**Kick-off: six-axis arc welding robot arm**

Our customers weld frames, brackets and pipe joints in small cells. They want one arm that arrives ready to weld, carrying its MIG torch, seam-tracking sensor, wire feeder and wire reel. Plan for 1,500 a year, each working two shifts a day.

**Work**
- Payload 6 kg at the tool flange, torch and sensor included.
- Load moments up to 10 N m about wrist roll, 10 N m about wrist bend and 3 N m about torch rotation.
- Reach 1,468 mm, from the vertical base axis to the wrist centre.
- Speed: at least 200°/s on the three arm axes, 350°/s on wrist roll and bend, and 500°/s on torch rotation.
- Travel: at least ±150° at the base, and ±170° on wrist roll and torch rotation.
- Repeatability ±0.1 mm.

**Room and mass**
- The wrist's rigid parts must pass between clamps 200 mm apart.
- The torch cable must not catch on fixtures or on the work.
- No more than 200 kg complete with welding equipment and a part-used reel, for the customers' lifting gear.

**What it meets**
- A floor pedestal with a top 400 mm square and four M16 threads on a 300 mm square.
- Our controller cabinet: 220 V three-phase servo outputs, 24 V brake outputs and encoder inputs.
- A welding source giving 350 A at 60% duty.
- Every supply cable must unplug at the robot's foot.
- 1.2 mm wire on S270 spools to ISO 544.

**Surroundings and safety**
- Spatter, grinding dust and hose-down cleaning: IP56.
- The arm must hold its pose when power fails.
- After a month switched off, it must start without being homed again.

Processes, suppliers and layout are open.

---

**Where the cable and the weight go**

1. **The torch cable runs inside the forearm and wrist.** Outside, 170° of roll would carry it 170/360 × π × 179 = 266 mm round a 179 mm wide forearm, for which it needs slack. At zero that slack hangs where the clamps are. So J4 has a 50 mm bore and J6 a 44 mm bore, which pass the cable's 28 mm torch plug.

2. **Link lengths.** J2 stands 160 mm ahead of J1, the lower arm is 615 mm, and the wrist centre lies 664 mm along and 200 mm above J3: 160 + 615 + √(664² + 200²) = 1,468 mm. With J4 level with J3, the cable would run into the J3 housing, 154 mm across. The 200 mm rise lets it enter J4 straight from behind.

3. **Feeder on the elbow, reel on the waist.** The feeder's outlet is in line with J4, so the torch cable is only 832 mm long. The spool and wire weigh 7.2 kg. On the elbow they would add 7.2 × 9.81 × 0.54 = 38 N m to J2, a third of its margin. On the waist they add nothing, and a 1.6 m conduit follows J2 and J3.

**What each joint must carry**

4. **Motors and gearing.** Estimated masses are lower arm 24 kg, elbow 28, feeder with bracket 7, forearm 14 and wrist 4. At full stretch, J2 holds (24×0.30 + 28×0.72 + 7×0.54 + 14×1.11 + 4×1.37 + 6×1.48) × 9.81 ≈ 599 N m. The torch cable's copper, 0.37 kg at about 1 m, adds 4, which makes 603 N m. A reducer rated at 600 N m would fall just short, so J2 has the next size, rated at 784 N m. With its ratio of 141 and an efficiency of 0.8, the 2 kW motor gives 6.4 × 141 × 0.8 ≈ 721 N m. The controller holds J2's peak to 1,500 N m, for which its output screws are sized. The J2, J3 and J4 reducers are drawn to estimated sizes, which their makers must confirm before the patterns are made.

| Joint | Motor, ratio | Static need, N m | Rated / peak, N m | Joint speed, motor rpm / limit |
|---|---|---|---|---|
| J1 | 1.5 kW, 111 | none | 426 / 1,067 | 230°/s, 4,260 / 5,000 |
| J2 | 2 kW, 141 | 603 | 721 / 1,500 | 205°/s, 4,820 / 5,000 |
| J3 | 1 kW, 107.7 | 172 | 245 / 612 | 230°/s, 4,130 / 5,000 |
| J4 | 200 W, 79.4 | 13 | 21 / 86 | 430°/s, 5,690 / 6,000 |
| J5 | 100 W, 80 | 12 | 15 / 29 | 430°/s, 5,730 / 6,000 |
| J6 | 100 W, 40 | 3 | 6 / 10 | 630°/s, 4,490 / 6,000 |

The J6 figure includes 290 rpm to make up for J5's motion. Every motor has a brake; J2's holds 10 × 141 = 1,410 N m.

5. **Cycloidal reducers on J1 to J3.** A planetary gearbox with 3 arcmin of play would let the wrist move 1,308 × 0.00087 = 1.1 mm at J2. These reducers also contain the joint's main bearings. J1's is hollow for the harness, so its motor stands beside it and drives through 24:82 spur gears.

6. **The lower arm is held on one side.** A fork needs a second bearing and has to reach round the coaxial motor. The elbow returns over the centre line, so the 59 kg beyond J3 hangs about 91 mm from J2's output face, a side moment of 53 N m. Eight M10 screws on a 100 mm circle carry the peak: 1,500 / (8 × 0.05) = 3.75 kN each, which takes 25 kN of preload at a friction of 0.15. Class 12.9 gives about 48 kN; the parts list must still name it.

**A wrist with a hole through it**

7. **J4** uses a large-bore strain-wave reducer. A coaxial motor would fill the bore, so a 34:54 belt brings the drive from beside it.

8. **J5 and J6 motors lie across the forearm.** A J6 motor on the wrist would sit in the spatter, and its leads would cross J5. Belts run down the two beams instead. J5 has a flat strain-wave unit. J6 goes through a 20:80 belt, a 15:30 bevel pair and a 14:70 pinion and ring gear round the cable.

9. **J6 play is adjustable.** An eccentric cartridge sets the ring-gear mesh, and shims the bevels, to 0.02 mm each: 0.02/35 + 0.02/12/5 = 0.0009 rad, or 3 arcmin. Pinion and ring are 42CrMo4, hobbed after tempering and then nitrided, so no quench warps them.

**Metal where it costs least torque**

10. **Iron up to the elbow, aluminium beyond.** One kilogram at the elbow costs J2 7 N m. In iron, the elbow and forearm castings would weigh 19.5 kg more and cost it about 170 N m, more than its margin of 118, so elbow, forearm and wrist housing are A356. Base, waist and lower arm are ductile iron, which is more than twice as stiff; the lower arm's 24 kg costs only 71 N m.

11. **Sand casting for the links.** At 1,500 a year patterns pay, and cores give the closed sections that welded plate would need many seams for. It asks for draft, walls of about 6 mm or more and about 3 mm of stock on the main seats. The lower arm's core hangs in the two scoops through which the harness enters and leaves.

**Twist, water and live wire**

12. **Harness.** 350 A at 60% duty is 350 × √0.6 = 271 A without end, shared by four 16 mm² strands. The harness takes J1's 168° on 600 mm (280° a metre), and the wrist leads J4's 190° on 570 mm (333°). Encoder cables rated for 400° a metre suit both.

13. **Sealing.** Gaskets, lip seals and O-rings close the housings. Wires are potted where bundles pass a wall, and the base breathes through a membrane.

14. **The wire is live.** The feeder stands on 6 mm of acetal, and the reel's outlet coupling sits in an acetal bush.

15. **Memory.** Six encoders draw 0.6 mA; a month takes 0.6 × 720 = 432 mAh. Three lithium cells sit behind a door in the base, and one can be changed while the others hold the supply.

**To make**
- Sand cast and milled: base, waist, lower arm, elbow, forearm, wrist housing.
- Die cast A380: J1 hood, elbow cover, two forearm covers. The sealing faces are milled.
- Turned, with milling or hobbing: gears, shafts, large pulleys, tubes, hubs, flange, stop pins.
- Milled aluminium: sensor housing, clamps, bearing retainer.
- Laser-cut steel, some folded: brackets, motor plates, terminal plate, floor cover.
- Moulded ABS battery tray; vacuum-formed polycarbonate reel guard; die-cut gaskets.

**To buy**
- Servos, five reducers, bevel pair, bearings, seals, belts and small pulleys.
- Torch, collision mount, feeder, gas valve, sensor optics, connectors and cables.

**To assemble**
1. Fit the J1 reducer to the waist, then the base from below; add the hood and J1 motor.
2. Fit the J2 drive and the lower arm.
3. Build the elbow with its J3 and J4 drives, mount it, then fit the forearm and cable tube.
4. Build the wrist on the bench, and set bevels and cartridge with the trunnion tried in place. Slide the wrist between the beams, then fit the trunnion from the left and the J5 shaft and hub from the right.
5. Slip on each wrist belt before its motor plate's screws, because the slots are too short to get J5's belt over its flanges afterwards; then tension it.
6. Fit feeder and terminals, pull in the harnesses, pot the wall passages and grease the gears.
7. Fit covers, reel, torch and sensor, close the base, and calibrate at the zero marks.

For service, the forearm covers expose the wrist belts, and the grease plugs are outside, except J2's, which is under the shoulder cap.

**Check against the brief**
- Payload and moments: met on the estimated masses. J2 needs 603 of its 721 N m at full stretch, which leaves 118 for the error of the estimates. J4 needs 13 of 21, J5 12 of 15 and J6 3 of 6. Hard acceleration at full stretch all day can still exceed the rating.
- Two shifts a day: not shown. Each joint's mean torque and speed over a full-load welding cycle, and the drives' life from them, must be worked out before release.
- Reach: met, 1,468 mm.
- Speeds: met, 205°/s on J2, 230°/s on J1 and J3, 430°/s on J4 and J5, and 630°/s on J6.
- Travel: met by the joints, ±168° and ±190°; J1's longer absorber may take its 168° down to 150°, no further. The sensor's cable runs outside from elbow to torch; whether its loop follows J4 and J6 to their ends together is to be tested.
- Repeatability: to be tested.
- Wrist width: met, 179 mm over the forearm covers. The sensor on the torch is not part of this: turned sideways, it reaches 116 mm from J6's axis at its corner, and with the forearm takes 89 + 116 = 205 mm. If the buyer counts it, which is still to be asked, its bracket must bring it in by at least 6 mm.
- Torch cable clear of fixtures: to be tested. It lies between the beams, but that gap is open below, and also above ahead of the motors, and slack may bulge out at the ends of J5's travel. The sensor's own cable hangs in a loop beside the forearm and can snag. It needs a guide there, and the gap needs covers if the torch cable bulges; the model has neither.
- Mass: met, 175 kg estimated.
- Pedestal: met, 355 mm foot with 18 mm holes on the 300 mm square. The terminal box overhangs the top at the back.
- Cabinet, unplugging at the foot and S270 spools: met; only the earth wire comes off a nut, and needs a plug unless the buyer exempts it.
- Welding source: not shown. 271 A is 4.2 A/mm² in the harness and 5.4 in the torch cable's 50 mm². Their heating in closed passages must be worked out, and torch and plugs confirmed for 60% duty.
- IP56: to be tested.
- Holding without power: met while the belts are whole. Each brake holds at least twice its joint's static need; the tightest is J5's, 0.32 × 80 = 26 N m against 12. J4 to J6 brake at the motor, so a broken belt releases the joint. The torch can then drop on a hand, so a full-load life test must first set when each belt is changed, long before it breaks, and the manual must have the torch propped for work under it.
- A month switched off: met with fresh cells, which hold about 2.4 Ah each against the 0.43 Ah needed.

Other weak spots:
- With J4 and J6 both at 190°, the torch cable twists 380° in 832 mm, or 457° a metre, above the 450° that welding strands bear. The controller must hold the two to 374° together, or the cable must be longer. Its life is to be tested.
- J6's nitrided case is only 0.15 mm deep. Flank stress is estimated at 490 MPa rated and 640 MPa peak; wear is to be tested.
- J1 to J3 have polyurethane buffers, but a full-speed J1 hit at full stretch brings ½ × 78 × 4² ≈ 620 J, without the motor's own, to a 7 mm sleeve. That is unproven. Even the whole 7 mm would mean 620 / 0.007 = 89 kN on average, which can break the stop and let the arm hit someone. J2 brings ½ × 57 × 3.6² ≈ 370 J to a like sleeve. Neither stop will do. Both need absorbers with a longer stroke, whose size, seats and pins must be worked out before any arm is sold. J1's stroke is to come from the 18° it has to spare each way and J2's from travel that the brief leaves open, and the stops of all three joints must pass a full-speed hit under full load. J4 to J6 have only software limits. The model doesn't have these absorbers yet: it still shows J1 and J2 with the 7 mm buffer sleeves.

design.py (build123d, millimetres) builds the pieces and their assembly, and ends with product, the parts list, where each made piece names the folder of its shop programs. Part 1 of 6:

FILE: design.py
"""Six-axis hollow-wrist arc welding robot, 6 kg, 1,468 mm reach, with torch, seam sensor, wire feeder and reel.

Each link has a frame of its own on its joint: x forward, y to the robot's left, z up.
An outline is a list of circles (x, y, radius) in anticlockwise order, joined by their tangents; a negative radius is a hollow.
A turned profile is a list of (diameter, z).
"""

import math
from dataclasses import dataclass
from functools import cache, wraps

from build123d import *


# ---------------------------------------------------------------- patterns


def polar(radius, angle, x=0, y=0):
    return (x + radius * math.cos(math.radians(angle)), y + radius * math.sin(math.radians(angle)))


def ring(diameter, count, start=0):
    return [polar(diameter / 2, start + 360 * k / count) for k in range(count)]


def corners(width, height, x=0, y=0):
    return [(x + a * width / 2, y + b * height / 2) for a, b in ((1, -1), (1, 1), (-1, 1), (-1, -1))]


def disc(diameter, x=0, y=0):
    return [(x, y, diameter / 2)]


def rect(x0, x1, y0, y1, r=0):
    return [(x1 - r, y0 + r, r), (x1 - r, y1 - r, r), (x0 + r, y1 - r, r), (x0 + r, y0 + r, r)]


def centred(width, height, r=0, x=0, y=0):
    return rect(x - width / 2, x + width / 2, y - height / 2, y + height / 2, r)


def slot(width, a, b):
    return [(*a, width / 2), (*b, width / 2)]


def flipped(outline):
    """The same outline seen from behind its plane."""
    return [(x, -y, r) for x, y, r in reversed(outline)]


@dataclass(frozen=True)
class Screws:
    """A screwed joint. Its plane is the mouth of the tapped holes; the heads bear at grip above it."""

    size: int
    length: int
    grip: float
    points: list
    kind: str = "ISO4762"


# ---------------------------------------------------------------- axes

J2_X, J2_Z = 160, 480
LOWER_ARM, ELBOW_RISE, FOREARM, FLANGE_X = 615, 200, 664, 113
# J2 counts up from level, J3 up from square to the lower arm, J5 down from straight.
POSE = {"J1": 0, "J2": 128, "J3": -40, "J4": 0, "J5": 88, "J6": 0}
RANGE = {"J1": (-168, 168), "J2": (-50, 170), "J3": (-78, 150), "J4": (-190, 190), "J5": (-110, 130), "J6": (-190, 190)}
SPEED = {"J1": 230, "J2": 205, "J3": 230, "J4": 430, "J5": 430, "J6": 630}

# ---------------------------------------------------------------- shop sizes

STOCK, DRAFT, LEAD_IN, EDGE_BREAK = 3, 2, 0.5, 0.5
# The cycloidal reducers are sold with h7 pilots, and are drawn CASE_PLAY under size
PILOT_PLAY, CASE_PLAY, RUNNING_GAP, BOND_GAP, BEARING_FIT = 0.04, 0.12, 0.2, 0.03, 0.008
PITCH = {2.5: 0.45, 3: 0.5, 4: 0.7, 5: 0.8, 6: 1, 8: 1.25, 10: 1.5, 12: 1.75, 16: 2}
CLEARANCE = {2.5: 2.9, 3: 3.4, 4: 4.5, 5: 5.5, 6: 6.6, 8: 9, 10: 11, 16: 18}
COUNTERBORE = {3: 6.5, 4: 8, 5: 10, 6: 11, 8: 15, 10: 18, 16: 32}
CAP_HEAD = {2.5: (4.5, 2), 3: (5.5, 2.5), 4: (7, 3), 5: (8.5, 4), 6: (10, 5), 8: (13, 6), 10: (16, 8), 16: (24, 14)}
GASKET_SHEET, GASKET = 1, 0.8  # as cut and as squeezed
PLATE, BOARD, STANDOFF, CORD = 3, 1.6, 6, 2
FLAT, PULLEY_FLANGE, TIP_STOCK = 0.5, 1.5, 0.2
HTD = {3: (0.76, 1.28, 0.91, 0.3), 5: (1.14, 2.16, 1.56, 0.48)}  # ISO 13050 H3M and H5M pulleys: pitch circle over the tips, groove depth, groove radius, tip radius
LINK_DOWEL, OUTPUT_DOWELS = (6, 16), {"J1": (-62, 0), "J2": (0, 56), "J3": (40, 0), "J4": (42, 0)}  # they clock each link to its reducer
DOWEL_FLOAT = 1  # no anvil reaches behind J4's output, so its dowel is pressed into the forearm and that reducer is ordered with the slot
ZERO_KEY, ZERO_DEPTH, ZERO_PIN = 4, 3, 8  # with the lower arm upright and the other axes at 0, a key or pin spans each joint's two notches or holes

# ---------------------------------------------------------------- base and J1

DRUM_R, BASE_TOP, WAIST_BOTTOM, IRON_WALL = 128, 188, 190, 8
FOOT, FOOT_RELIEF, FOOT_HEIGHT, ANCHOR_SQUARE = 355, 6, 20, 300
ANCHORS = Screws(16, 60, 28, corners(ANCHOR_SQUARE, ANCHOR_SQUARE))
FOOT_DOWELS = corners(160, 320)
LIFTING_EYES = corners(216, 308)  # threads for four M12 eyebolts DIN 580
ANCHOR_BOSS, EYE_BOSS, FOOT_PAD = (46, 5), (34, 3), (50, 5)  # diameter at the parting, and draft
FLOOR_Z, FLOOR_D, FLOOR_SHEET, FLOOR_VENT = 7.5, 286, 2, 10
FLOOR_SCREWS = Screws(4, 10, FLOOR_SHEET + GASKET, ring(270, 12, 15), "ISO7380")
BOX_BACK, BOX_HALF, BOX_TOP = -236, 110, 156  # terminal box
TERMINAL_Z, TERMINAL_PLATE, TERMINAL_WINDOW = 79, (204, 132), (176, 104)
DOOR_X, DOOR, DOOR_WINDOW = -184, (92, 164), (66, 138)  # battery door
PANEL_SHEET, DOOR_SHEET, CELL_PAD, LUG = 4, 8, (3, 2), 1  # the pad as cut and as squeezed
TERMINAL_SCREWS = Screws(5, 12, PANEL_SHEET + GASKET, [*corners(190, 118), (0, 59), (0, -59)])
DOOR_SCREWS = Screws(4, 16, DOOR_SHEET + GASKET, corners(79, 151), "ISO10642")
MAIN_SOCKETS_X, OVER_LEVERS = (-68, -4), 56
SOCKET_SCREWS = Screws(4, 8, 4, [p for x in MAIN_SOCKETS_X for p in corners(32, 83, x)])
PANEL_PARTS = {"feeder": (42, -12, 16), "gas": (76, -8, 12), "sensor": (52, -40, 12), "earth": (78, -36, 6)}  # x, y, thread
WELDING_AT, WELDING_D, WELDING_KEY, WELDING_DEPTH = (58, 28), 30, (5, 17.5), 16  # the socket's key: width and reach
CELL, TRAY_Y, BATTERY_BOARD, BATTERY_BOARD_Y = (14.5, 50.5), 36, (56, 44), -40
TRAY_ROOM, TRAY_WALL, TRAY_FILLET = (3 * CELL[0] + 1.2, CELL[1] + 2.5), 2, 1.2
CELL_Z = CELL_PAD[1] + CELL[0] / 2
CELL_PLUGS, BACKUP_PLUG = [(-13, 14), (0, 14), (13, 14)], (0, -13)
TRAY_SCREWS = Screws(3, 6, 2.5, [(-28, 0), (28, 0)])
BATTERY_BOARD_SCREWS = Screws(3, 6, BOARD, corners(48, 36))
EARTH_BOSS, EARTH_BOSS_D, EARTH_WASHER = (-172, -48, 24), 20, (11, 6.4, 0.7)  # the base's own protective bond, on a face that is masked from the paint
EARTH_SCREW = Screws(6, 10, LUG + EARTH_WASHER[2], [(0, 0)])
DECK_Z, J1_Z = 166, 185  # underside of the deck, and the reducer's output face
J1_REDUCER = dict(output=150, body=182, flange=222, flange_z=(20, 44), height=66)  # RV-50C class
J1_SEAT = J1_Z + J1_REDUCER["flange_z"][1]
J1_OUTPUT_SCREWS = Screws(10, 35, 17, ring(124, 9))
J1_CASE_SCREWS = Screws(10, 40, 24, ring(202, 8, 22.5))
J1_MODULE, J1_TEETH, J1_PINION_TEETH, J1_GEAR_Z, J1_FACE = 2, 82, 24, 261, 16
J1_MOTOR_X, J1_MOTOR_Z = -J1_MODULE * (J1_TEETH + J1_PINION_TEETH) / 2, 316
J1_SET_Z = 33
J1_GEAR_SCREWS = Screws(5, 25, J1_FACE, ring(92, 6), "ISO10642")
J1_BEARING, J1_BEARING_Z, J1_COLLAR = (70, 90, 10), 281, 76  # 6814
J1_SEAL, J1_SEAL_Z = (60, 70, 7), 300
TUBE_FLANGE, TUBE_BORE, TUBE_TOP = (92, 5), 54, 314
TUBE_O_RING, TUBE_GROOVE = 63, (3, 1.5)  # under the tube's flange, inside its screws: it keeps J1's grease out of the base
TUBE_SCREWS = Screws(4, 12, 5, [polar(38, angle) for angle in (45, 135, 225, 305)], "ISO10642")  # uneven, so that the tube's grease groove can only face its port
# New grease goes in at the base's rim, rises through the reducer from its output side, and drives the old out on top of the waist.
J1_INLET_ANGLE, J1_INLET_Z, J1_OUTLET, GREASE_GROOVE = 140, 176, (-18, 63), (12, 3)
BUFFER_D, BUFFER_HEIGHT, STOP_PIN, STOP_SPIGOT = 34, 28, 20, 20  # a polyurethane sleeve on a steel pin that stands in a reamed hole
BUFFER_SCREW, BUFFER_BOSS = Screws(8, 50, 38, [(0, 0)]), (38, 44)
J1_BUFFER = (0, -148, 162)
STOP_POST, STOP_POST_HEAD = slot(42, J1_BUFFER[:2], (0, -100)), 46  # under its solid head the post is cored out from the drum

# ---------------------------------------------------------------- waist and J2

RING_R, TOWER_Y, SHOULDER = 98, 55, (48, 275, 80)
TOWER = [(J2_X, J2_Z, RING_R), (58, 330, 20), (45, 215, 15), (110, 210, 15)]
TROUGH_FOOT, TROUGH_TOP, TROUGH_SLOPE = 200, 438, 0.92
TROUGH_PLANS = ([(113, -20, 12), (11, 13, 110), (-2, 104, 20), (0, -20, 12)], [(236, -20, 12), (190, 80, 53), (78, 114, 18), (76, -20, 12)])
J2_REDUCER = dict(output=140, body=160, flange=190, flange_z=(14, 34), height=50)  # RV-80N class, sizes estimated
ARM_Y, ARM_PILOT = -88, 3  # inner face of the lower arm, and the depth of its two pilots
J2_SEAT = ARM_Y - ARM_PILOT + J2_REDUCER["flange_z"][1]
J2_MOTOR_Y = -25
J2_CASE_SCREWS = Screws(8, 35, 20, ring(175, 16, 11.25))
J2_OUTPUT_SCREWS = Screws(10, 50, 31, [polar(50, side + 17 + 26 * k) for side in (0, 180) for k in (-1.5, -0.5, 0.5, 1.5)])
J2_STOP_R, J2_BUFFER_ANGLES = 113, (-72, 238)
HOOD, HOOD_ROOM, HOOD_FLANGE, HOOD_HEIGHT, HOOD_DRAFT = (78, 88), (70, 76), (78, 112), 76, 1.5  # the dust cover over the J1 tube
HOOD_SCREWS = Screws(5, 12, 4 + GASKET, corners(66, 100))
PAD_Y = 134  # pad for the reel bracket and the J1 stop dog
DOG, DOG_THICK = [(30, -24, 6), (30, 6, 6), (16, 18, -6), (7, 37, 3), (-7, 37, 3), (-16, 18, -6), (-30, 6, 6), (-30, -24, 6)], 25
DOG_SCREWS = Screws(10, 40, DOG_THICK, corners(52, 20, 0, -9))
DOG_Z, REEL_FOOT_Z = 208, 270
REEL_PLATE_Y, REEL_PLATE = 174, 6
REEL_FOOT_SCREWS = Screws(8, 60, REEL_PLATE_Y + REEL_PLATE - PAD_Y, corners(56, 32))

# ---------------------------------------------------------------- lower arm

HUB_R, TOP_R, ARM_WALL = 92, 80, 7
HUB_FACE_RIM = 5  # each hub is faced so far beyond its reducer's case
ARM_OUTLINE = [(0, 0, HUB_R), (300, 370, -352), (95, 410, -145), (0, LOWER_ARM, TOP_R), (150, 340, 325)]
# The crowned outer side, row by row: z, middle x, height over the inner face, fall at 160 to either side.
ARM_CROWN = [(-110, 10, 45, 4), (-20, 0, 45, 4), (70, -25, 51, 14), (160, -62, 68, 55), (250, -100, 77, 92), (340, -115, 78, 100), (430, -108, 77, 98), (520, -70, 66, 62), (610, -15, 50, 12), (700, 5, 46, 4)]
LOWER_SCOOP, LOWER_FLOOR = [(0, 0, 70), (-64, 160, 34)], 34
UPPER_SCOOP, UPPER_FLOOR = [(0, LOWER_ARM, 66), (-62, 528, 28)], 24
CAP_D, CAP_HEIGHT, CAP_BLOCK = 136, 13, (-22, 14)
CAP_SCREWS = Screws(5, 16, 7, ring(100, 2, 107))
BLOCK_SCREW = Screws(5, 16, 7, [(0, 0)])
J2_LUG, J3_LUG = (83, 143), (241, 266)  # the arcs of the cast stop lugs
J2_ZERO, J3_ZERO = 108, 140  # where the zero hole and notch lie round their hubs
ARM_PADS = [(-104, 243, 25), (-106, 468, -18)]  # x, z, slant

# ---------------------------------------------------------------- elbow, J3 and J4

J3_REDUCER = dict(output=104, body=122, flange=145, flange_z=(15, 35), height=51)  # RV-25N class, sizes estimated
J3_SEAT = ARM_Y - ARM_PILOT + J3_REDUCER["flange_z"][1]
J3_MOTOR_Y, J3_HOUSING_R, LIGHT_WALL = -24, 77, 7
J3_CASE_SCREWS = Screws(6, 35, 20, ring(134, 12, 15))
J3_OUTPUT_SCREWS = Screws(8, 35, 19, ring(80, 8, 22.5))
J3_STOP_R, J3_BUFFER_ANGLES = 97, (1, 74.5)
NECK = [(0, 0, J3_HOUSING_R), (236, 150, 30), (90, 165, 26)]
NECK_RIGHT, NECK_LEFT = 53, 46
HEEL = rect(-24, 24, -82, -60, 5)
HEAD = [(202, 145, 38), (196, 236, 44), (140, 230, 50), (103, 144, 37)]
HEAD_RIGHT, HEAD_LEFT, HEAD_PAD, MOTOR_WALL, HEAD_ROOM = 122, 62, 66, 62, 52
DOME_HEIGHT, DOME_EDGE, COVER_WALL = 50, 29, 4
DOME_SCREWS = Screws(5, 16, 4.5, [(228, 186), (228, 228), (165, 268), (99, 225), (79, 150), (170, 119)])
BARREL_R, BARREL_END, J4_SEAT, J4_FACE = 80, 275, 248, 280
J4_REDUCER = dict(case=142, output=112, input=70, bore=56)  # size 32 of a large-bore series (FBS class), sizes estimated
J4_CASE_SCREWS = Screws(5, 30, 22, ring(131, 8, 22.5))
J4_OUTPUT_SCREWS = Screws(6, 45, 32, ring(84, 8, 22.5), "ISO10642")
J4_TUBE, J4_TUBE_SEAT = (55, 50, 184), 56  # outside, bore, rear end
J4_TUBE_SCREWS = Screws(3, 10, 4, ring(63, 2))
J4_TUBE_GROOVE = (58, 2.8)  # in the forearm, shut by the reducer's face: its O-ring keeps water from running along the tube into the elbow
GUIDE_TUBE, GUIDE_FLANGE = (66, 58, 66, 193), (76, 4)  # takes the torch cable and the wrist's leads past the J4 belt
GUIDE_BOSS, GUIDE_CORE, GUIDE_SEAL = (80, 96), 62.4, (55, 63, 5)  # the boss's diameter and inner end
J4_MOTOR, J4_SLIDE, J4_PLATE = (190, -109.3, 168), (9, 3), 5  # its face, and how far it slides in and out
J4_TEETH, J4_PULLEY_X, J4_BELT_WIDTH, J4_FLANGE = (34, 54), 199, 12, 59  # 5M belt
J4_PULLEY_SCREWS = Screws(3, 20, 16, ring(63, 6))
J4_BRACKET_SCREWS = Screws(5, 12, PLATE, [(152, 212), (172, 212), (162, 236)])
J4_TENSION_SCREWS = Screws(5, 8, PLATE, [(-27, -38), (-27, 38)])
HARNESS_INLET, J3_LEAD_OUTLET, FEEDER_LEAD_OUTLET = (104, 84), (138, 82), (33.5, 144.4)
WRIST_OUTLET_ANGLE, WRIST_OUTLET_Y = 150, -20  # in a pad on the head's rear corner
FEEDER_PAD, FEEDER_PAD_OUTLINE = (165, 190), centred(92, 66, 10)
FEEDER_BRACKET_SCREWS = Screws(6, 20, 8, corners(70, 44))

# ---------------------------------------------------------------- forearm

ROOT_R, ROOT_BACK, ROOT_FRONT = 77, 277, 312
BEAM_IN, BEAM_WEB, BEAM_OUT, TIP_R = 60, 66, 78, 63
BEAM = [(FOREARM, 0, TIP_R), (480, -93, 200), (314, 88, 22), (306, 14, 14), (478, -116, -120)]
BRIDGE_UNDER, BRIDGE_END = 48, 498
MOTOR_ROOM = rect(326, 490, 54, 100, 8)
SIDE_COVER_HEIGHT, SIDE_COVER_WALL = 10.5, 3
SIDE_SCREWS = Screws(4, 12, 4.5, [(400, 101.5), (527, 94), (616, 68), polar(56, -20, FOREARM), (560, -14), (402, 9.5), (299, 84), (299, 22)])
BLANKING_SCREW, BLANKING_ANGLE, BLANKING_Y = Screws(5, 8, 0, [(0, 0)]), 79, 64.5  # they shut two spare threads on top of the beams
WRIST_MOTORS = {"J5": (452.6, 77), "J6": (356.8, 77)}
WRIST_LEAD_X = 404
PLATE_SCREWS = Screws(4, 8, 2.5, [(-20, -32), (20, -32), (0, -44)], "ISO7380")
WRIST_TEETH, WRIST_BELT_Y, WRIST_BELT_WIDTH = {"motor": 20, "J5": 20, "J6": 80}, 73, 9  # 3M belts
WRIST_FLANGE, J6_PULLEY_Y = 23, 81
BEAM_BORE = 72
J5_HUB_SCREWS = Screws(4, 10, 4, ring(84, 6), "ISO10642")
J5_SPLINE_SCREWS = Screws(3, 16, 8.5, ring(54, 8, 22.5))

# ---------------------------------------------------------------- wrist, J5 and J6

WRIST_HALF, CHEEK_IN, CHEEK_R, CHEEK_BLEND, WRIST_TOP, WRIST_BOTTOM = 58, 23, 50, 20, 50, 105
WRIST_PLAN = [(25, -31, 33), (25, 31, 33), (0, 15.5, 50), (-25, 31, 33), (-25, -31, 33), (0, -15.5, 50)]
J5_SEAT, J5_CASE, J5_BORE, J5_BEARINGS_Y = 38, 80, 44, (32, 60)  # flat size 17 unit
J5_KEYS, J5_GREASE_ANGLES = [(3.2, 46.5), (2.2, 77.5)], (157.5, 202.5)  # each key's floor and middle; fill and vent
SMALL_SEAL, J5_SEAL_Y, INPUT_SEAL_Y, HUB_SEAL, HUB_SEAL_X = (8, 14, 4), 66, 67.5, (48, 58, 4), 72
J5_CASE_SCREWS = Screws(3, 20, 14, ring(73, 8))
J5_SHIM = (15.8, 12, 0.5)  # under the inner bearing; it is chosen to leave the J5 shaft 0.02 to 0.07 of end play
SMALL_BEARING, TRUNNION_BEARING, J6_BEARING, J6_SEAL = (8, 16, 5), (55, 72, 9), (60, 90, 13), (68, 80, 5)
J6_BEARING_X, J6_GEAR_X, PINION_BEARINGS_X, INPUT_BEARINGS_Y = 90, 76, (21, 55), (62, 72)
J6_MODULE, J6_TEETH, J6_PINION_TEETH, J6_SHIFT, J6_FACE = 1, 70, 14, 0.3, 11
# The J6 pinion runs in an eccentric cartridge, which two set screws rock until the mesh has 0.02 of play; shims set the lapped bevel pair to the same
CARTRIDGE_D, CARTRIDGE_PLAY, CARTRIDGE_BLANK, ECCENTRIC, CARTRIDGE_FLAT, MESH_CLOSED = 19, 0.02, 19.5, 0.2, 7.8, 0.11
CARTRIDGE_SCREWS = Screws(4, 10, 10, [(0, -3), (0, 3)], "ISO4026")
CARTRIDGE_SHIM, BEVEL_SHIM, BEVEL_PLAY = (18, 12, 1), (10, 5, 0.3), 0.02
PINION_Y = J6_MODULE * (J6_TEETH + J6_PINION_TEETH) / 2 - MESH_CLOSED
BEVEL_MODULE, BEVEL_TEETH, BEVEL_FACE, BEVEL_ROOM = 0.8, (15, 30), 4, 36
BEVEL_BORES, BEVEL_SET_X = (5, 6), 12.5
TRUNNION_SCREWS = Screws(3, 16, 10, ring(45, 4, 45))
TRUNNION_BEARING_Y, TRUNNION_COLLAR, SPACER_PLAY = BEAM_IN + 1, 59, 0.1
J6_PULLEY_SCREWS = Screws(3, 6, 3, ring(18, 3), "ISO10642")
# Ring gear and retainer each stand off their mate, so that their screws clamp the rings of the crossed roller bearing
GEAR_JOINT_X, CLAMPING_GAP, RETAINER, RETAINER_GAP = J6_BEARING_X + 3, 0.3, 6, 0.2
RETAINER_X = WRIST_BOTTOM + RETAINER_GAP
RETAINER_O_RING, RETAINER_GROOVE, GROOVE_OFFSET = 100, (3, 1.4), 3  # off centre, so that the ring also goes round the cartridge's bore
RING_GEAR_SCREWS = Screws(3, 25, GEAR_JOINT_X - J6_GEAR_X, ring(54, 6))
RETAINER_SPIGOT = (J6_BEARING[1] - 0.1, RETAINER_X - J6_BEARING_X - J6_BEARING[2])
RETAINER_SCREWS = Screws(4, 16, RETAINER + RETAINER_GAP, corners(72, 92), "ISO10642")
TOOL_BORE, TOOL_PILOT, TOOL_DOWEL, TOOL_PIN = 44, 48, (0, 28), (4, 10)  # a hollow flange to suit the torch adapter: pilot 48 H7, 6 x M4 on 56, dowel 4; estimated
TOOL_SCREWS = Screws(4, 16, 10, ring(56, 6))

# ---------------------------------------------------------------- torch and sensor, measured from the flange

MOUNT_D, ADAPTER_HEIGHT, RED_RING, TORCH_BODY_END = 77, 17, (69, 79), 157
MOUNT_SCREWS = Screws(4, 16, 8, ring(69, 6, 30))
NECK_D, NECK_START, NECK_SET_Z, NECK_STRAIGHT, NECK_BEND_R, NECK_ANGLE, NECK_TAIL = 20, 122, 135, 228, 70, 28, 30
# A dowel clocks the mount on the adapter, a cross pin the body on the mount, and a key the neck in the body
MOUNT_DOWEL, BODY_PIN, BODY_PIN_Z, NECK_KEY, KEY_PLAY, NECK_FLAT = (0, -27), (4, 16), 84, (5, 2.5, 30), 0.02, 1
NECK_SLEEVE, NECK_SLEEVE_END, NECK_WEB = 23, 234, [(9, 177, 1), (21, 177, 1), (9, 200, 1)]
MOUNT_GROOVE, RING_NOTCH_ANGLE, ADAPTER_MARK_ANGLE = (3, 30), 120, 80
COLLAR, NOZZLE_LENGTH, TORCH_PLUG = 18, 56, 20
TORCH_SPIGOT, SPIGOT_SCREW_Z, SPIGOT_SCREW_ANGLE = (16, 40), 62, 135
EURO_THREAD, EURO_PINS = (33, 2), {"wire": (0, 0, 12), "gas": (10.5, 0, 6), "switch": (-9, 5, 3), "switch return": (-9, -5, 3)}  # Euro torch connector, EN 60974-12: x, y, diameter
CLAMPS_Z, CLAMP_WIDTH, CLAMP_HALF, CLAMP_GAP = (168, 217), 13, 21, 0.5
CLAMP_SCREWS = Screws(4, 20, 12, [(-15, 0), (15, 0)])
SENSOR_PLATE_X, SENSOR_SPACER, SHIELD = -31, 11, 1.5
SADDLE_SCREW = Screws(4, 12, 5, [(-8, 0)])
SENSOR_SCREWS = Screws(4, 25, SADDLE_SCREW.grip + SENSOR_SPACER + SHIELD, [(13, -35), (13, 28)])
SENSOR_SIZE = (66, 88, 36)  # across, along the torch, deep
SENSOR_AT = (SENSOR_PLATE_X - SENSOR_SCREWS.grip - SENSOR_SIZE[0] / 2, 174)
WINDOW, CAMERA_TILT, SENSOR_BOARD = (54, 24), 14, (48, 34)
SENSOR_PLUGS = {"inlet": (-9, -4), "camera": (4, 11), "laser": (-7, 11)}
SENSOR_LID, SENSOR_ROOM = 2, rect(-29, 29, -40, 8, 12)
LID_SCREWS = Screws(3, 8, SENSOR_LID + GASKET, corners(56, 78), "ISO7380")
SENSOR_BOARD_SCREWS = Screws(3, 6, BOARD, [(-20, -3), (20, -3)])
SLIDE, SLIDE_SHEET, SLIDE_FRAME = rect(-29, 29, -16, 18, 3), 1, 2  # a throw-away pane that takes the spatter in front of the filter glass
SLIDE_SCREWS = Screws(3, 8, SLIDE_SHEET + SLIDE_FRAME, [(-21, 14), (21, 14)], "ISO7380")

# ---------------------------------------------------------------- reel and feeder

REEL_AT, REEL_D, REEL_WIDTH, REEL_BORE, COIL_D = (-50, 462), 270, 100, 50.5, 165  # spool S270 of ISO 544: 100 to 103 wide, bore 50.5 to 53
SPACER_LENGTH, REEL_START, FELT, FELT_D = 96, 8, 3, 70
SPINDLE_D, SPINDLE_END, SPINDLE_LEAD_IN, STEM_D = 50, 78, 3, 28
CUP_FACE, CUP_START, CUP_FLOOR = REEL_START + REEL_WIDTH + FELT, 82, 94
REEL_SPRING = dict(wire=2, outer=33, active_coils=3, free_length=46)  # 34 N on the felts, for about 13 N on the wire
CUP_PIN, GUARD_PIN = (18, 0), (10, 0)  # they keep the brake cup and the guard from turning
SPACER_BAR = dict(w=60, h=REEL_PLATE_Y - PAD_Y)
GUARD_D, GUARD_WALL, GUARD_FACE, GUARD_RIM, GUARD_DEPTH = 312, 2.1, 2.3, 4, 118
GUARD_WINDOW, GUARD_WINDOW_ANGLE = (80, 88), -145  # open to the rim
OUTLET_BUSH, OUTLET_HOLE, OUTLET_WASHER, COUPLING_STUD = (30, 20), 18, 4, 16  # they insulate the live wire's coupling from the bracket
BRACKET_EAR = [(-237, -587, 0), (-263, -581, 3), (-272, -608, 3), (-248, -619, 0)]
OUTLET_EDGE, WING_EDGE = ((-252, -630), (-128, -670)), ((-108, -662), (-88, -620))
SPINDLE_SCREWS = Screws(6, 20, REEL_PLATE, ring(36, 4, 45))
FEEDER_X, FEEDER_SHELF, SHELF_BEND, INSULATOR = (-205, -65), 132, 12, 6
FEEDER_SCREWS = Screws(6, 25, FEEDER_BRACKET_SCREWS.grip + INSULATOR, corners(100, 56))
COUPLING, PANEL_DEPTH = 22, 8

# ---------------------------------------------------------------- what holds and seals the harness

# The harness is gripped in a rubber insert between a saddle and a cap, which two screws draw tight on the casting
SADDLE_WIDTH, SADDLE_THICK, SADDLE_BORE, SADDLE_RISE = 54, 16, 32, 34
HARNESS_SCREWS = Screws(5, 60, SADDLE_RISE + 20, [(0, -21), (0, 21)])
BASE_INSERT, ARM_INSERT = 28, 24  # their bores
BASE_CLAMP, BASE_CLAMP_ANGLE = (-84, -12, 96), -35  # on a rib under the deck
ARM_CLAMPS = [(-65, 168, 100), (-62, 528, 50)]  # in the lower arm's two windows: x, z, heading
# The hood's glands: side, x, height, thread, bore, across flats, length outside
GLANDS = {"Harness gland": (-1, -7, 46, 36, 28, 40, 24), "Sensor gland": (-1, 19, 21, 16, 12, 19, 24), "Motor lead gland": (1, 0, 50, 20, 14, 24, 22)}
GLAND_PITCH, GLAND_THREAD, GLAND_GRIP, POTTING_BEAD = 1.5, 6, 16, 2
HARNESS_GROMMET, FEEDER_GROMMET, LEAD_GROMMET, GROMMET_LIP = (38, 30, LIGHT_WALL), (32, 25, LIGHT_WALL), (20, 13.5, 6), 3  # hole, bore, wall
CONDUIT_CLIP, CLIP_RISE = 12, 14
CLIP_SCREW = Screws(5, 10, 3, [(0, 0)], "ISO7380")

# ---------------------------------------------------------------- servos

# Servos by frame: pilot, shaft diameter and length, key width and rise, length with brake and encoder, flange screws.
# The two small frames are ordered with a short shaft and a tapped flange
SERVOS = {
    130: dict(pilot=110, shaft=(22, 55), key=(6, 2.5), length=163, screws=Screws(8, 25, 12, ring(145, 4, 45))),
    80: dict(pilot=70, shaft=(19, 35), key=(6, 2.5), length=138, screws=Screws(6, 20, 9, ring(90, 4, 45))),
    60: dict(pilot=50, shaft=(14, 26), key=(5, 2), length=100, screws=Screws(5, 12, J4_PLATE, ring(70, 4, 45), "ISO10642")),
    40: dict(pilot=30, shaft=(8, 18), key=(3, 1.2), length=100, screws=Screws(4, 8, 2.5, ring(46, 4, 45), "ISO7380")),
}


# ---------------------------------------------------------------- planes, sketches and plain bodies


def at_z(z, x=0, y=0, way=1):
    return Plane((x, y, z), x_dir=(1, 0, 0), z_dir=(0, 0, way))


def at_y(y, x=0, z=0, way=-1):
    """Facing right (way -1) its sketch reads (x, z); facing left, (x, -z)."""
    return Plane((x, y, z), x_dir=(1, 0, 0), z_dir=(0, way, 0))


def at_x(x, y=0, z=0, way=1):
    """Facing forward its sketch reads (y, z)."""
    return Plane((x, y, z), x_dir=(0, 1, 0), z_dir=(way, 0, 0))


def radial(x, z, y, angle):
    """Facing that angle of the side view."""
    along, rise = polar(1, angle)
    return Plane((x, y, z), x_dir=(0, 1, 0), z_dir=(along, 0, rise))


def behind(plane):
    return Plane(plane.origin, x_dir=plane.x_dir, z_dir=-plane.z_dir)


def moved(plane, x, y):
    return Plane(plane.location * Pos(x, y))


def seen(outline, way):
    """An outline of the side view, for a plane that faces that way."""
    return flipped(outline) if way > 0 else outline


def wrap(outline, inset=0):
    """The face inside an outline, made smaller all round by inset."""
    circles = [(Vector(x, y), r - inset) for x, y, r in outline]
    if len(circles) == 1:
        return Face(Wire.make_circle(circles[0][1], Plane(circles[0][0])))
    lines = []
    for (a, ra), (b, rb) in zip(circles, circles[1:] + circles[:1]):
        along, lean = (b - a).normalized(), (ra - rb) / (b - a).length
        out = along * lean + Vector(along.Y, -along.X) * math.sqrt(1 - lean**2)
        lines.append((a + out * ra, b + out * rb))
    edges = []
    for (start, end), (onward, _) in zip(lines, lines[1:] + lines[:1]):
        edges.append(Edge.make_line(start, end))
        if (onward - end).length > 1e-6:
            edges.append(Edge.make_tangent_arc(end, end - start, onward))
    return Face(Wire(edges))


def polygon(points):
    return Face(Wire.make_polygon([Vector(*p) for p in points]))


def taper(height, draft=DRAFT):
    """How far a drafted wall leans in over a height."""
    return height * math.tan(math.radians(draft))


def block(plane, outline, height, draft=DRAFT, edge=0, inset=0):
    """A drafted boss on a plane, with its far edge rounded."""
    top = plane.offset(height)
    ends = [plane * wrap(outline, inset), top * wrap(outline, inset + taper(height, draft))]
    solid = Solid.make_loft([end.outer_wire() for end in ends], ruled=True)
    return solid.fillet(edge, solid.faces().sort_by(Axis(plane.origin, plane.z_dir))[-1].edges()) if edge else solid


def pad(plane, outline, height, inset=0, mode=Mode.ADD):
    """A straight extrusion of an outline."""
    extrude(plane * wrap(outline, inset), height, dir=plane.z_dir, mode=mode)


def hollow(plane, outline, height, inset=0):
    pad(plane, outline, height, inset, Mode.SUBTRACT)


def broken(profile, edge):
    """A turned profile with its square outside corners chamfered."""
    points, out = [Vector(d / 2, z) for d, z in profile], []
    for before, p, after in zip(points[-1:] + points, points, points[1:] + points[:1]):
        a, b = p - before, after - p
        size = min(edge, 0.4 * a.length, 0.4 * b.length)
        square = p.X > 0 and size > 0 and a.normalized().cross(b.normalized()).Z > 0.99
        out += [p - a.normalized() * size, p + b.normalized() * size] if square else [p]
    return [(round(2 * p.X, 3), round(p.Y, 3)) for p in out]


def tube(outside, bore, z0, z1):
    return [(bore, z0), (outside, z0), (outside, z1), (bore, z1)]


def steps(outside, inside=None):
    """A profile from stepped diameters, each given as z, diameter, z, diameter ... z."""
    run = lambda s: [(s[k], s[k + side]) for k in range(1, len(s), 2) for side in (-1, 1)]
    return run(outside) + run(inside or (outside[0], 0, outside[-1]))[::-1]


def spin(profile, plane=Plane.XY, edge=0, mode=Mode.ADD):
    """Revolves a profile about the plane's normal."""
    section = plane.location * (Plane.XZ * polygon([(d / 2, z) for d, z in broken(profile, edge)]))
    revolve(section, Axis(plane.origin, plane.z_dir), mode=mode)


# ---------------------------------------------------------------- machined features
# Each one cuts the open BuildPart and is kept in the piece's feature list, from which its programs and threads are taken.

_features, _open = {}, []


def piece(make):
    @cache
    @wraps(make)
    def built(*sizes):
        _open.append([])
        part = make(*sizes)
        _features[id(part)] = _open.pop()
        return part

    return built


def features(part, *kinds):
    return [f for f in _features[id(part)] if not kinds or f["kind"] in kinds]


def note(kind, **sizes):
    _open[-1].append(dict(kind=kind, **sizes))


def turned(profile, edge=LEAD_IN):
    spin(profile, edge=edge)
    note("turn", profile=broken(profile, edge))


def milled(name, floor, outline, height, lead_in=None):
    """A face, pocket or seat: clears the outline from the floor up. lead_in is the height of a round seat's chamfered mouth."""
    hollow(floor, outline, height)
    if lead_in:
        x, y, r = outline[0]
        add(floor * Solid.make_cone(r, r + LEAD_IN, LEAD_IN, Plane((x, y, lead_in - LEAD_IN))), mode=Mode.SUBTRACT)
    note("mill", name=name, plane=floor, outline=outline, height=height, lead_in=lead_in)


def seat(name, mouth, diameter, depth):
    """A round seat with a lead-in."""
    milled(name, mouth.offset(-depth), disc(diameter), depth, lead_in=depth)


def rim_chamfer(name, face, outline, inset=0):
    """Breaks the edge round a machined face, whose rim is the outline less the inset."""
    foot, height = face.offset(-2 * EDGE_BREAK), 3 * EDGE_BREAK
    waste = Solid.extrude(foot * wrap(outline, inset - 2 * EDGE_BREAK), foot.z_dir * height)
    add(waste.cut(block(foot, outline, height, 45, inset=inset - EDGE_BREAK)), mode=Mode.SUBTRACT)
    note("chamfer", name=name, plane=face, outline=outline, inset=inset, size=EDGE_BREAK)


def mouth_chamfer(name, face, diameter, points):
    """Breaks the edges of holes that are too wide for the countersink."""
    for p in points:
        add(block(behind(face), flipped(disc(diameter, *p)), 2 * EDGE_BREAK, 45, inset=-EDGE_BREAK), mode=Mode.SUBTRACT)
        note("chamfer", name=name, plane=face, outline=disc(diameter, *p), inset=2, size=EDGE_BREAK)


def ring_groove(name, face, diameter, width, depth):
    """A face groove, by its mean diameter."""
    spin(tube(diameter + width, diameter - width, -depth, 0), face, mode=Mode.SUBTRACT)
    note("groove", name=name, plane=face.offset(-depth), d=diameter, width=width, height=depth)


def drilled(name, mouth, diameter, depth, points=((0, 0),), tap=None, ream=False, flat=False, sink=0):
    """Holes to a depth at full diameter. tap: (size, depth, pitch); sink: the diameter of a 90 degree countersink."""
    tip = 0 if flat else diameter / 2 * math.tan(math.radians(20))
    top = tap[0] if tap else diameter
    profile = [(0, -depth - tip), (diameter, -depth)]
    profile += [(diameter, -tap[1]), (top, -tap[1])] if tap else []
    profile += [(top, (top - sink) / 2), (sink, 0), (0, 0)] if sink else [(top, 0), (0, 0)]
    cutter = Solid.revolve(Plane.XZ * polygon([(d / 2, z) for d, z in profile]), 360, Axis.Z)
    add([mouth.location * Pos(*p) * cutter for p in points], mode=Mode.SUBTRACT)
    note("drill", name=name, plane=mouth, d=diameter, depth=depth, points=list(points), tap=tap, ream=ream, flat=flat, sink=sink)


def threaded(name, mouth, size, depth, points=((0, 0),), pitch=None):
    pitch = pitch or PITCH[size]
    drilled(name, mouth, round(size - pitch, 2), depth + 2 * pitch, points, tap=(size, depth, pitch))


def tapped(name, joint, screws, through=None):
    """The tapped side of a screwed joint; through is the wall's thickness where the holes break out."""
    pitch = PITCH[screws.size]
    threaded(name, joint, screws.size, math.ceil((through or screws.length - screws.grip) + 2 * pitch), screws.points)


def cleared(name, joint, screws, sunk=0, below=0.5):
    """The clamped side of a screwed joint; sunk is the height of the counterbores."""
    top = joint.offset(screws.grip)
    if sunk:
        drilled(name + " counterbores", top.offset(sunk), COUNTERBORE[screws.size], sunk, screws.points, flat=True)
    drilled(name, top, CLEARANCE[screws.size], screws.grip + below, screws.points, sink=2.24 * screws.size * (screws.kind == "ISO10642"))


def grease_port(name, mouth, depth):
    """A spot-faced way for an M6 plug."""
    drilled(name, mouth.offset(6), 12, 6, flat=True)
    drilled(name, mouth, 5, depth, tap=(6, 9, 1))


def dowel_hole(mouth):
    drilled("link dowel", mouth, LINK_DOWEL[0], LINK_DOWEL[1] / 2 + 1, ream=True)


def dowel_slot(face, x, y, dowel=LINK_DOWEL):
    """It points at the pilot's axis, so that the dowel only clocks the link and the pilot alone centres it."""
    angle, depth = math.degrees(math.atan2(y, x)), dowel[1] / 2 + 1
    milled("dowel slot", face.offset(-depth), slot(dowel[0], polar(-DOWEL_FLOAT, angle, x, y), polar(DOWEL_FLOAT, angle, x, y)), depth)


def zero_notch(face, angle, inner, outer, depth=ZERO_DEPTH):
    milled("zero notch", face.offset(-depth), slot(ZERO_KEY, polar(outer, angle), polar(inner, angle)), depth)


def stop_seat(name, face):
    milled(name + " seat", face, disc(BUFFER_D + 3), STOCK)
    drilled(name + " pin", face, STOP_PIN, STOP_SPIGOT, ream=True, flat=True)
    tapped(name + " screw", face.offset(-STOP_SPIGOT), BUFFER_SCREW)


def stud(root, size, length, pitch=None):
    """Marks a male thread that stands on a plane."""
    note("stud", plane=root, size=size, length=length, pitch=pitch or PITCH[size])


def threads_of(part):
    place = lambda plane, *p: [round(v, 3) for v in plane.from_local_coords(p)]
    holes = [(f["plane"], p, *f["tap"]) for f in features(part, "drill") if f["tap"] for p in f["points"]]
    female = [{"male": False, "d": d, "pitch": pitch, "from": place(plane, *p, 0), "to": place(plane, *p, -depth)} for plane, p, d, depth, pitch in holes]
    return female + [{"male": True, "d": f["size"], "pitch": f["pitch"], "from": place(f["plane"], 0, 0, 0), "to": place(f["plane"], 0, 0, f["length"])} for f in features(part, "stud")]


# ---------------------------------------------------------------- base

TERMINAL_FACE = at_x(BOX_BACK, 0, TERMINAL_Z, -1)
DOOR_FACE, EARTH_FACE = at_z(BOX_TOP, DOOR_X), Plane(EARTH_BOSS, x_dir=(1, 0, 0))
DOOR_PAD = centred(DOOR[0] + 2, DOOR[1] + 2, 8)
RIB_FACE = Plane(BASE_CLAMP, x_dir=polar(1, BASE_CLAMP_ANGLE), z_dir=(0, 0, -1))
DECK_CLIP_FACE = at_z(DECK_Z, -20, 92, -1)
TUBE_SEAT = at_z(J1_Z - TUBE_FLANGE[1]).rotated((0, 0, J1_INLET_ANGLE))
J1_INLET = Plane(Rot(0, 0, J1_INLET_ANGLE) * at_x(DRUM_R - 1, 0, J1_INLET_Z).location)


@cache
def base_form():
    """The outside as cast, with its machining stock."""
    floor = at_z(FOOT_RELIEF)
    with BuildPart() as form:
        add(block(floor, disc(2 * DRUM_R + 8), BASE_TOP + STOCK - FOOT_RELIEF, 1.3))
        add(block(floor, rect(BOX_BACK - 6, 0, -BOX_HALF, BOX_HALF, 14), BOX_TOP - 3 - FOOT_RELIEF, 1.2, 6))
        add(block(floor, STOP_POST, J1_BUFFER[2] + STOCK - FOOT_RELIEF, 1.5))
        add(block(floor, centred(FOOT, FOOT, 28), FOOT_HEIGHT - FOOT_RELIEF, 3, 4))
        add([block(floor, disc(ANCHOR_BOSS[0], *p), ANCHORS.grip + 2 - FOOT_RELIEF, ANCHOR_BOSS[1], 2) for p in ANCHORS.points])
        add([block(floor, disc(EYE_BOSS[0], *p), ANCHORS.grip + 2 - FOOT_RELIEF, EYE_BOSS[1], 2) for p in LIFTING_EYES])
        add([block(behind(floor), disc(FOOT_PAD[0], *p), FOOT_RELIEF + STOCK, FOOT_PAD[1]) for p in ANCHORS.points])
        add(block(DOOR_FACE.offset(-8), DOOR_PAD, 8 + STOCK, 3))
    return form.part


@cache
def base_room():
    with BuildPart() as room:
        add(block(at_z(-20), disc(2 * (DRUM_R - IRON_WALL) + 10), DECK_Z + 20, 1.3, 12))
        pad(at_x(BOX_BACK + 12), rect(12 - BOX_HALF, BOX_HALF - 12, FOOT_RELIEF + IRON_WALL, BOX_TOP - 13, 14), -BOX_BACK)
        pad(TERMINAL_FACE.offset(-20), centred(*TERMINAL_WINDOW, 10), 45)
        pad(DOOR_FACE.offset(-20), centred(*DOOR_WINDOW, 10), 40)
        pad(at_z(DECK_Z - 5), disc(TUBE_BORE - 2 * STOCK), 45)
        add(block(at_z(FOOT_HEIGHT), STOP_POST, J1_BUFFER[2] - STOP_POST_HEAD - FOOT_HEIGHT, 1.5, 6, IRON_WALL))
        add(block(behind(RIB_FACE.offset(STOCK)), centred(SADDLE_THICK + 2, SADDLE_WIDTH + 2, 3), DECK_Z + 2 * STOCK - BASE_CLAMP[2], -1.5), mode=Mode.SUBTRACT)
        add(block(behind(EARTH_FACE.offset(STOCK)), disc(EARTH_BOSS_D), EARTH_BOSS[2] - FOOT_RELIEF, -5), mode=Mode.SUBTRACT)
    return room.part

@piece
def make_base():
    underside = at_z(0, way=-1)
    with BuildPart() as base:
        add(base_form())
        add(base_room(), mode=Mode.SUBTRACT)
        drilled("dowel holes", at_z(FOOT_HEIGHT), 8, FOOT_HEIGHT - 3, FOOT_DOWELS, ream=True)
        for p in ANCHORS.points:
            milled("foot pad", underside, disc(54, *p), STOCK)
        milled("floor face", at_z(FLOOR_Z, way=-1), disc(FLOOR_D + 4), FLOOR_Z - FOOT_RELIEF)
        tapped("floor screws", at_z(FLOOR_Z, way=-1), FLOOR_SCREWS)
        cleared("J1 output screws", at_z(J1_Z, way=-1), J1_OUTPUT_SCREWS, sunk=3, below=1)
        milled("clamp face", RIB_FACE, centred(SADDLE_THICK + 10, SADDLE_WIDTH + 14, 11), STOCK)
        tapped("clamp screws", RIB_FACE, HARNESS_SCREWS)
        tapped("clip screw", DECK_CLIP_FACE, CLIP_SCREW)
        milled("deck", at_z(BASE_TOP), disc(2 * DRUM_R + 14), STOCK)
        seat("J1 reducer pilot", at_z(BASE_TOP), J1_REDUCER["output"], BASE_TOP - J1_Z)
        seat("cable tube seat", at_z(J1_Z), *TUBE_FLANGE)
        milled("cable way", at_z(DECK_Z - 1), disc(TUBE_BORE + 4), J1_Z - DECK_Z - 4)
        ring_groove("O-ring groove", TUBE_SEAT, TUBE_O_RING + CORD, *TUBE_GROOVE)
        tapped("cable tube screws", TUBE_SEAT, TUBE_SCREWS)
        drilled("J1 grease riser", at_z(J1_Z), 10, J1_Z - J1_INLET_Z + 4, [polar(TUBE_FLANGE[0] / 2 + 1, J1_INLET_ANGLE)])
        drilled("J1 grease inlet", J1_INLET.offset(2), 9, DRUM_R - 1 - TUBE_FLANGE[0] / 2, tap=(10, 12, 1))
        drilled("earth face", EARTH_FACE.offset(STOCK), EARTH_BOSS_D + 4, STOCK, flat=True)
        tapped("earth screw", EARTH_FACE, EARTH_SCREW)
        dowel_slot(at_z(J1_Z), *OUTPUT_DOWELS["J1"])
        zero_notch(at_z(BASE_TOP), 0, DRUM_R - 2, DRUM_R + 3)
        milled("battery door face", DOOR_FACE, centred(DOOR[0] + 8, DOOR[1] + 8, 11), STOCK)
        tapped("battery door screws", DOOR_FACE, DOOR_SCREWS)
        stop_seat("buffer", at_z(J1_BUFFER[2], *J1_BUFFER[:2]))
        drilled("anchor holes", underside, CLEARANCE[ANCHORS.size], ANCHORS.grip + 3, ANCHORS.points)
        for p in ANCHORS.points:
            milled("anchor spot face", at_z(ANCHORS.grip), disc(48, *p), 2)
        for p in LIFTING_EYES:
            milled("eyebolt spot face", at_z(ANCHORS.grip), disc(35, *p), 2)
        threaded("eyebolts", at_z(FOOT_RELIEF, way=-1), 12, ANCHORS.grip - FOOT_RELIEF + 4, LIFTING_EYES)
        milled("terminal face", TERMINAL_FACE, centred(2 * BOX_HALF + 40, BOX_TOP + 50, 45), 6)
        tapped("terminal plate screws", TERMINAL_FACE, TERMINAL_SCREWS)
        rim_chamfer("deck", at_z(BASE_TOP), disc(2 * DRUM_R))
        rim_chamfer("battery door face", DOOR_FACE, DOOR_PAD, taper(8, 3))
        rim_chamfer("terminal face", TERMINAL_FACE, centred(2 * BOX_HALF, 2 * (TERMINAL_Z - FOOT_RELIEF), 1))
        for name, face, (d, draft), points in (("foot pad", underside, FOOT_PAD, ANCHORS.points), ("anchor boss", at_z(ANCHORS.grip), ANCHOR_BOSS, ANCHORS.points),
                                               ("eyebolt boss", at_z(ANCHORS.grip), EYE_BOSS, LIFTING_EYES)):
            for p in points:
                rim_chamfer(name, face, disc(d, *p), taper(abs(face.origin.Z - FOOT_RELIEF), draft))
        for face in (underside, at_z(ANCHORS.grip)):
            mouth_chamfer("anchor hole", face, CLEARANCE[ANCHORS.size], ANCHORS.points)
        mouth_chamfer("eyebolt thread", at_z(ANCHORS.grip), 12, LIFTING_EYES)
    return base.part


# ---------------------------------------------------------------- waist

J1_MOTOR_FACE = at_z(J1_MOTOR_Z, J1_MOTOR_X)
J2_CASE_FACE = at_y(J2_SEAT, J2_X, J2_Z)
J2_MOTOR_FACE = at_y(J2_MOTOR_Y, J2_X, J2_Z, 1)
J2_BUFFER_FACES = [at_y(J2_SEAT, *polar(J2_STOP_R, angle, J2_X, J2_Z)) for angle in J2_BUFFER_ANGLES]
DOG_FACE, REEL_FOOT_FACE = at_y(PAD_Y, 0, DOG_Z, 1), at_y(PAD_Y, 0, REEL_FOOT_Z, 1)
HOOD_FACE = at_z(J1_MOTOR_Z)
J2_VENT = radial(*polar(RING_R - 2, 157.5, J2_X, J2_Z), J2_MOTOR_Y - 10, 157.5)
POST, POST_Y, BASIN_Z = (124, 593), 32, 258
POST_OUTLINE = [(108, 554, 6), (147, 570, 6), (147, 588.5, -12), (128, 599, 7), (120, 599, 7), (91, 577, -22)]  # its foot is blended into the ring
WAIST_EYES, WAIST_DRAINS = [polar(J2_STOP_R, J2_ZERO, J2_X, J2_Z), (76, 408)], [polar(120.5, 35), polar(120.5, 52)]  # the first eye takes J2's zero pin, and all take the fixture screws
TOWER_FACET = Plane((0, -TOWER_Y, 352), z_dir=(0, -1, -0.2))


def trough(inset=0):
    """The flare that reaches from the drum forward and to the left, under the J2 motor."""
    return Solid.make_loft([(at_z(z) * wrap(plan, inset)).outer_wire() for z, plan in zip((TROUGH_FOOT, TROUGH_TOP), TROUGH_PLANS)], ruled=True)


@cache
def waist_form():
    right, left = at_y(0), at_y(0, way=1)
    with BuildPart() as form:
        add(trough())
        split(bisect_by=left.offset(-3), keep=Keep.TOP)
        add(block(left.offset(-6), flipped([TOWER[0], (90, 380, 30), (150, 380, 30)]), 60, 1.5, inset=1))
        split(bisect_by=Plane((0, 2, J2_Z), z_dir=(0, TROUGH_SLOPE, 1)), keep=Keep.BOTTOM)
        add(block(right, TOWER, TOWER_Y, 1.5, 3))
        split(bisect_by=TOWER_FACET, keep=Keep.BOTTOM)
        add(block(at_y(5 - TOWER_Y), disc(J2_REDUCER["flange"] - 3, J2_X, J2_Z), 10, 3))
        add([block(face.offset(-10), disc(30), 10 + STOCK, 3) for face in J2_BUFFER_FACES])
        add(block(at_y(-POST_Y), POST_OUTLINE, TOWER_Y - 1 - POST_Y, 3, 3))
        revolve(Plane.XZ * wrap([(0, WAIST_BOTTOM - 8, 0), (DRUM_R, WAIST_BOTTOM - STOCK, 0), SHOULDER, (0, 358, 0)]), Axis.Z)
        motor_shelf = [(-60, 240, 10), (-60, J1_MOTOR_Z - 5, 10), (J1_MOTOR_X - 62, J1_MOTOR_Z - 3, 8), (J1_MOTOR_X - 62, 302, 8), (-150, 280, -12), (-130, 250, 14)]
        add([block(plane, seen(motor_shelf, way), 69, 1.5, 4) for plane, way in ((right, -1), (left, 1))])
        add(block(at_y(100, way=1), flipped(rect(-44, 44, 194, 304, 10)), PAD_Y + STOCK - 100))
    return form.part


@cache
def waist_rooms():
    """The reducer's room below, and the open basin above the gear case."""
    with BuildPart() as lower:
        spin(steps((160, 220, J1_SEAT - STOCK, 174, J1_BEARING_Z - 4, 58, 325)))
    with BuildPart() as upper:
        add(trough(IRON_WALL))
        pad(at_y(-10), TOWER, TOWER_Y - IRON_WALL - 10, IRON_WALL + 2)
        split(bisect_by=TOWER_FACET.offset(-IRON_WALL), keep=Keep.BOTTOM)
        revolve(Plane.XZ * wrap([(0, 250, 0), (DRUM_R - IRON_WALL, 250, 0), (*SHOULDER[:2], SHOULDER[2] - IRON_WALL), (0, 349, 0)]), Axis.Z)
        split(bisect_by=at_z(BASIN_Z), keep=Keep.TOP)
        hollow(at_y(-1), rect(0, 300, 372, 600), 70)
        pad(J2_MOTOR_FACE.offset(STOCK), disc(2 * (RING_R - IRON_WALL - 2)), 150)
        spin(steps((-40, 104, STOCK - 18, J2_REDUCER["body"] - 2 * STOCK, 10)), J2_CASE_FACE)
        for face in J2_BUFFER_FACES:
            hollow(face.offset(-BUFFER_BOSS[1]), disc(BUFFER_BOSS[0]), BUFFER_BOSS[1] + 4)
        spin(steps((250, 200, J1_BEARING_Z + 9, 138, J1_MOTOR_Z + STOCK)), edge=4, mode=Mode.SUBTRACT)
        hollow(at_z(250), disc(20, *J1_OUTLET), J1_MOTOR_Z + STOCK - 250)
        hollow(at_z(250), rect(-200, -38, -69, 69, 6), J1_MOTOR_Z + STOCK - 250)
        hollow(at_z(250), rect(-42, 42, 90, 140, 6), 52)
        pad(at_z(J1_MOTOR_Z + STOCK), rect(-190, -30, -74, 74, 12), 60)
        pad(at_z(322), rect(-60, 42, -78, 77, 11), 66)
        pad(at_z(322), rect(-42, 34, -135, 0), 66)
        pad(at_z(322), rect(20, 62, -30, 70), 50)
        pad(at_z(J1_GEAR_Z - 1, J1_MOTOR_X), disc(52), 70)
    return lower.part, upper.part


@piece
def make_waist():
    skirt, reducer = at_z(WAIST_BOTTOM, way=-1), at_z(J1_SEAT, way=-1)
    servo = SERVOS[130]
    with BuildPart() as waist:
        add(waist_form())
        add(list(waist_rooms()), mode=Mode.SUBTRACT)
        drilled("eyes", at_y(-TOWER_Y), ZERO_PIN, TOWER_Y + 2, WAIST_EYES, ream=True)
        drilled("drains", at_z(BASIN_Z), 6.6, BASIN_Z - WAIST_BOTTOM + 5, WAIST_DRAINS)
        milled("skirt", skirt, disc(2 * DRUM_R + 24), 6)
        seat("J1 case face", skirt, J1_REDUCER["flange"] + 4, J1_SEAT - WAIST_BOTTOM)
        seat("J1 case pilot", reducer, J1_REDUCER["body"], J1_BEARING_Z - 1 - J1_SEAT)
        seat("centre gear bearing seat", at_z(J1_BEARING_Z - 1, way=-1), J1_BEARING[1] - 2 * BEARING_FIT, J1_BEARING[2] + 1)
        milled("bearing shoulder", at_z(J1_BEARING_Z + 12, way=-1), disc(83), 2)
        tapped("J1 case screws", reducer, J1_CASE_SCREWS)
        zero_notch(skirt, 0, DRUM_R - 2, DRUM_R + 3)
        milled("J1 motor face", J1_MOTOR_FACE, rect(-80, 72, -72, 72, 11), STOCK + 3)
        seat("J1 motor pilot", J1_MOTOR_FACE, servo["pilot"], 7)
        milled("pinion room", at_z(J1_GEAR_Z - 4, J1_MOTOR_X), disc(58), J1_MOTOR_Z - J1_GEAR_Z - 3)
        tapped("J1 motor screws", J1_MOTOR_FACE, servo["screws"])
        milled("hood face", HOOD_FACE, rect(-50, HOOD[0] / 2 + 1, -70, 74, 11), STOCK + 3)
        milled("tube seal seat", at_z(J1_SEAL_Z), disc(J1_SEAL[1]), J1_MOTOR_Z - J1_SEAL_Z)
        milled("cable tube way", at_z(J1_BEARING_Z + 11), disc(64), J1_SEAL_Z - J1_BEARING_Z - 11)
        tapped("hood screws", HOOD_FACE, HOOD_SCREWS)
        drilled("J1 grease outlet", HOOD_FACE, 9, J1_MOTOR_Z - J1_BEARING_Z + 3, [J1_OUTLET], tap=(10, 10, 1))
        milled("J2 case face", J2_CASE_FACE, disc(J2_REDUCER["flange"] + 4), STOCK)
        seat("J2 case pilot", J2_CASE_FACE, J2_REDUCER["body"], 18)
        tapped("J2 case screws", J2_CASE_FACE, J2_CASE_SCREWS)
        for face in J2_BUFFER_FACES:
            stop_seat("J2 buffer", face)
        milled("J2 motor pilot", J2_CASE_FACE.offset(J2_SEAT - J2_MOTOR_Y - 1), disc(servo["pilot"]), J2_MOTOR_Y - J2_SEAT - 17)
        milled("J2 motor face", J2_MOTOR_FACE, centred(133, 133, 18), STOCK)
        tapped("J2 motor screws", J2_MOTOR_FACE, servo["screws"], through=14)
        milled("side pad", at_y(PAD_Y, 0, 250, 1), centred(94, 116, 5.5), STOCK)
        tapped("stop dog screws", DOG_FACE, DOG_SCREWS)
        tapped("reel bracket screws", REEL_FOOT_FACE, REEL_FOOT_SCREWS)
        drilled("vent", J2_VENT.offset(2), 5, RING_R + 2 - servo["pilot"] / 2, tap=(6, 11, 1))
    return waist.part


def gland_face(name):
    """Where a gland seats on the hood's drafted end wall."""
    side, x, z = GLANDS[name][:3]
    out, rise = polar(1, HOOD_DRAFT)
    return Plane((x, side * (HOOD[1] / 2 - (z + 2) * rise / out), z), x_dir=(1, 0, 0), z_dir=(0, side * out, rise))


@cache
def j1_hood_form():
    """Skin and room of the hood that turns with the waist and shuts the J1 tube. Its sealing face is z = 0."""
    floor = at_z(-2)
    with BuildPart() as skin:
        add(block(floor, centred(*HOOD, 8), HOOD_HEIGHT + 2, HOOD_DRAFT, 6))
        add(block(floor, centred(*HOOD_FLANGE, 6), HOOD_SCREWS.grip - GASKET + 2, HOOD_DRAFT))
    return skin.part, block(floor, centred(*HOOD_ROOM, 6), HOOD_HEIGHT + 2 - COVER_WALL, HOOD_DRAFT, 3)


@piece
def make_j1_hood():
    skin, room = j1_hood_form()
    with BuildPart() as hood:
        add(skin)
        add(room, mode=Mode.SUBTRACT)
        milled("sealing face", at_z(0, way=-1), centred(120, 160, 45), 2)
        cleared("hood screws", at_z(-GASKET), HOOD_SCREWS)
        for name, (_, _, _, thread, *_) in GLANDS.items():
            drilled(name.lower(), gland_face(name), thread - GLAND_PITCH, 12, tap=(thread, 9, GLAND_PITCH), flat=thread > 25)
    return hood.part


# ---------------------------------------------------------------- lower arm

J2_OUTPUT_FACE, J3_OUTPUT_FACE = at_y(ARM_Y - ARM_PILOT), at_y(ARM_Y - ARM_PILOT, 0, LOWER_ARM)
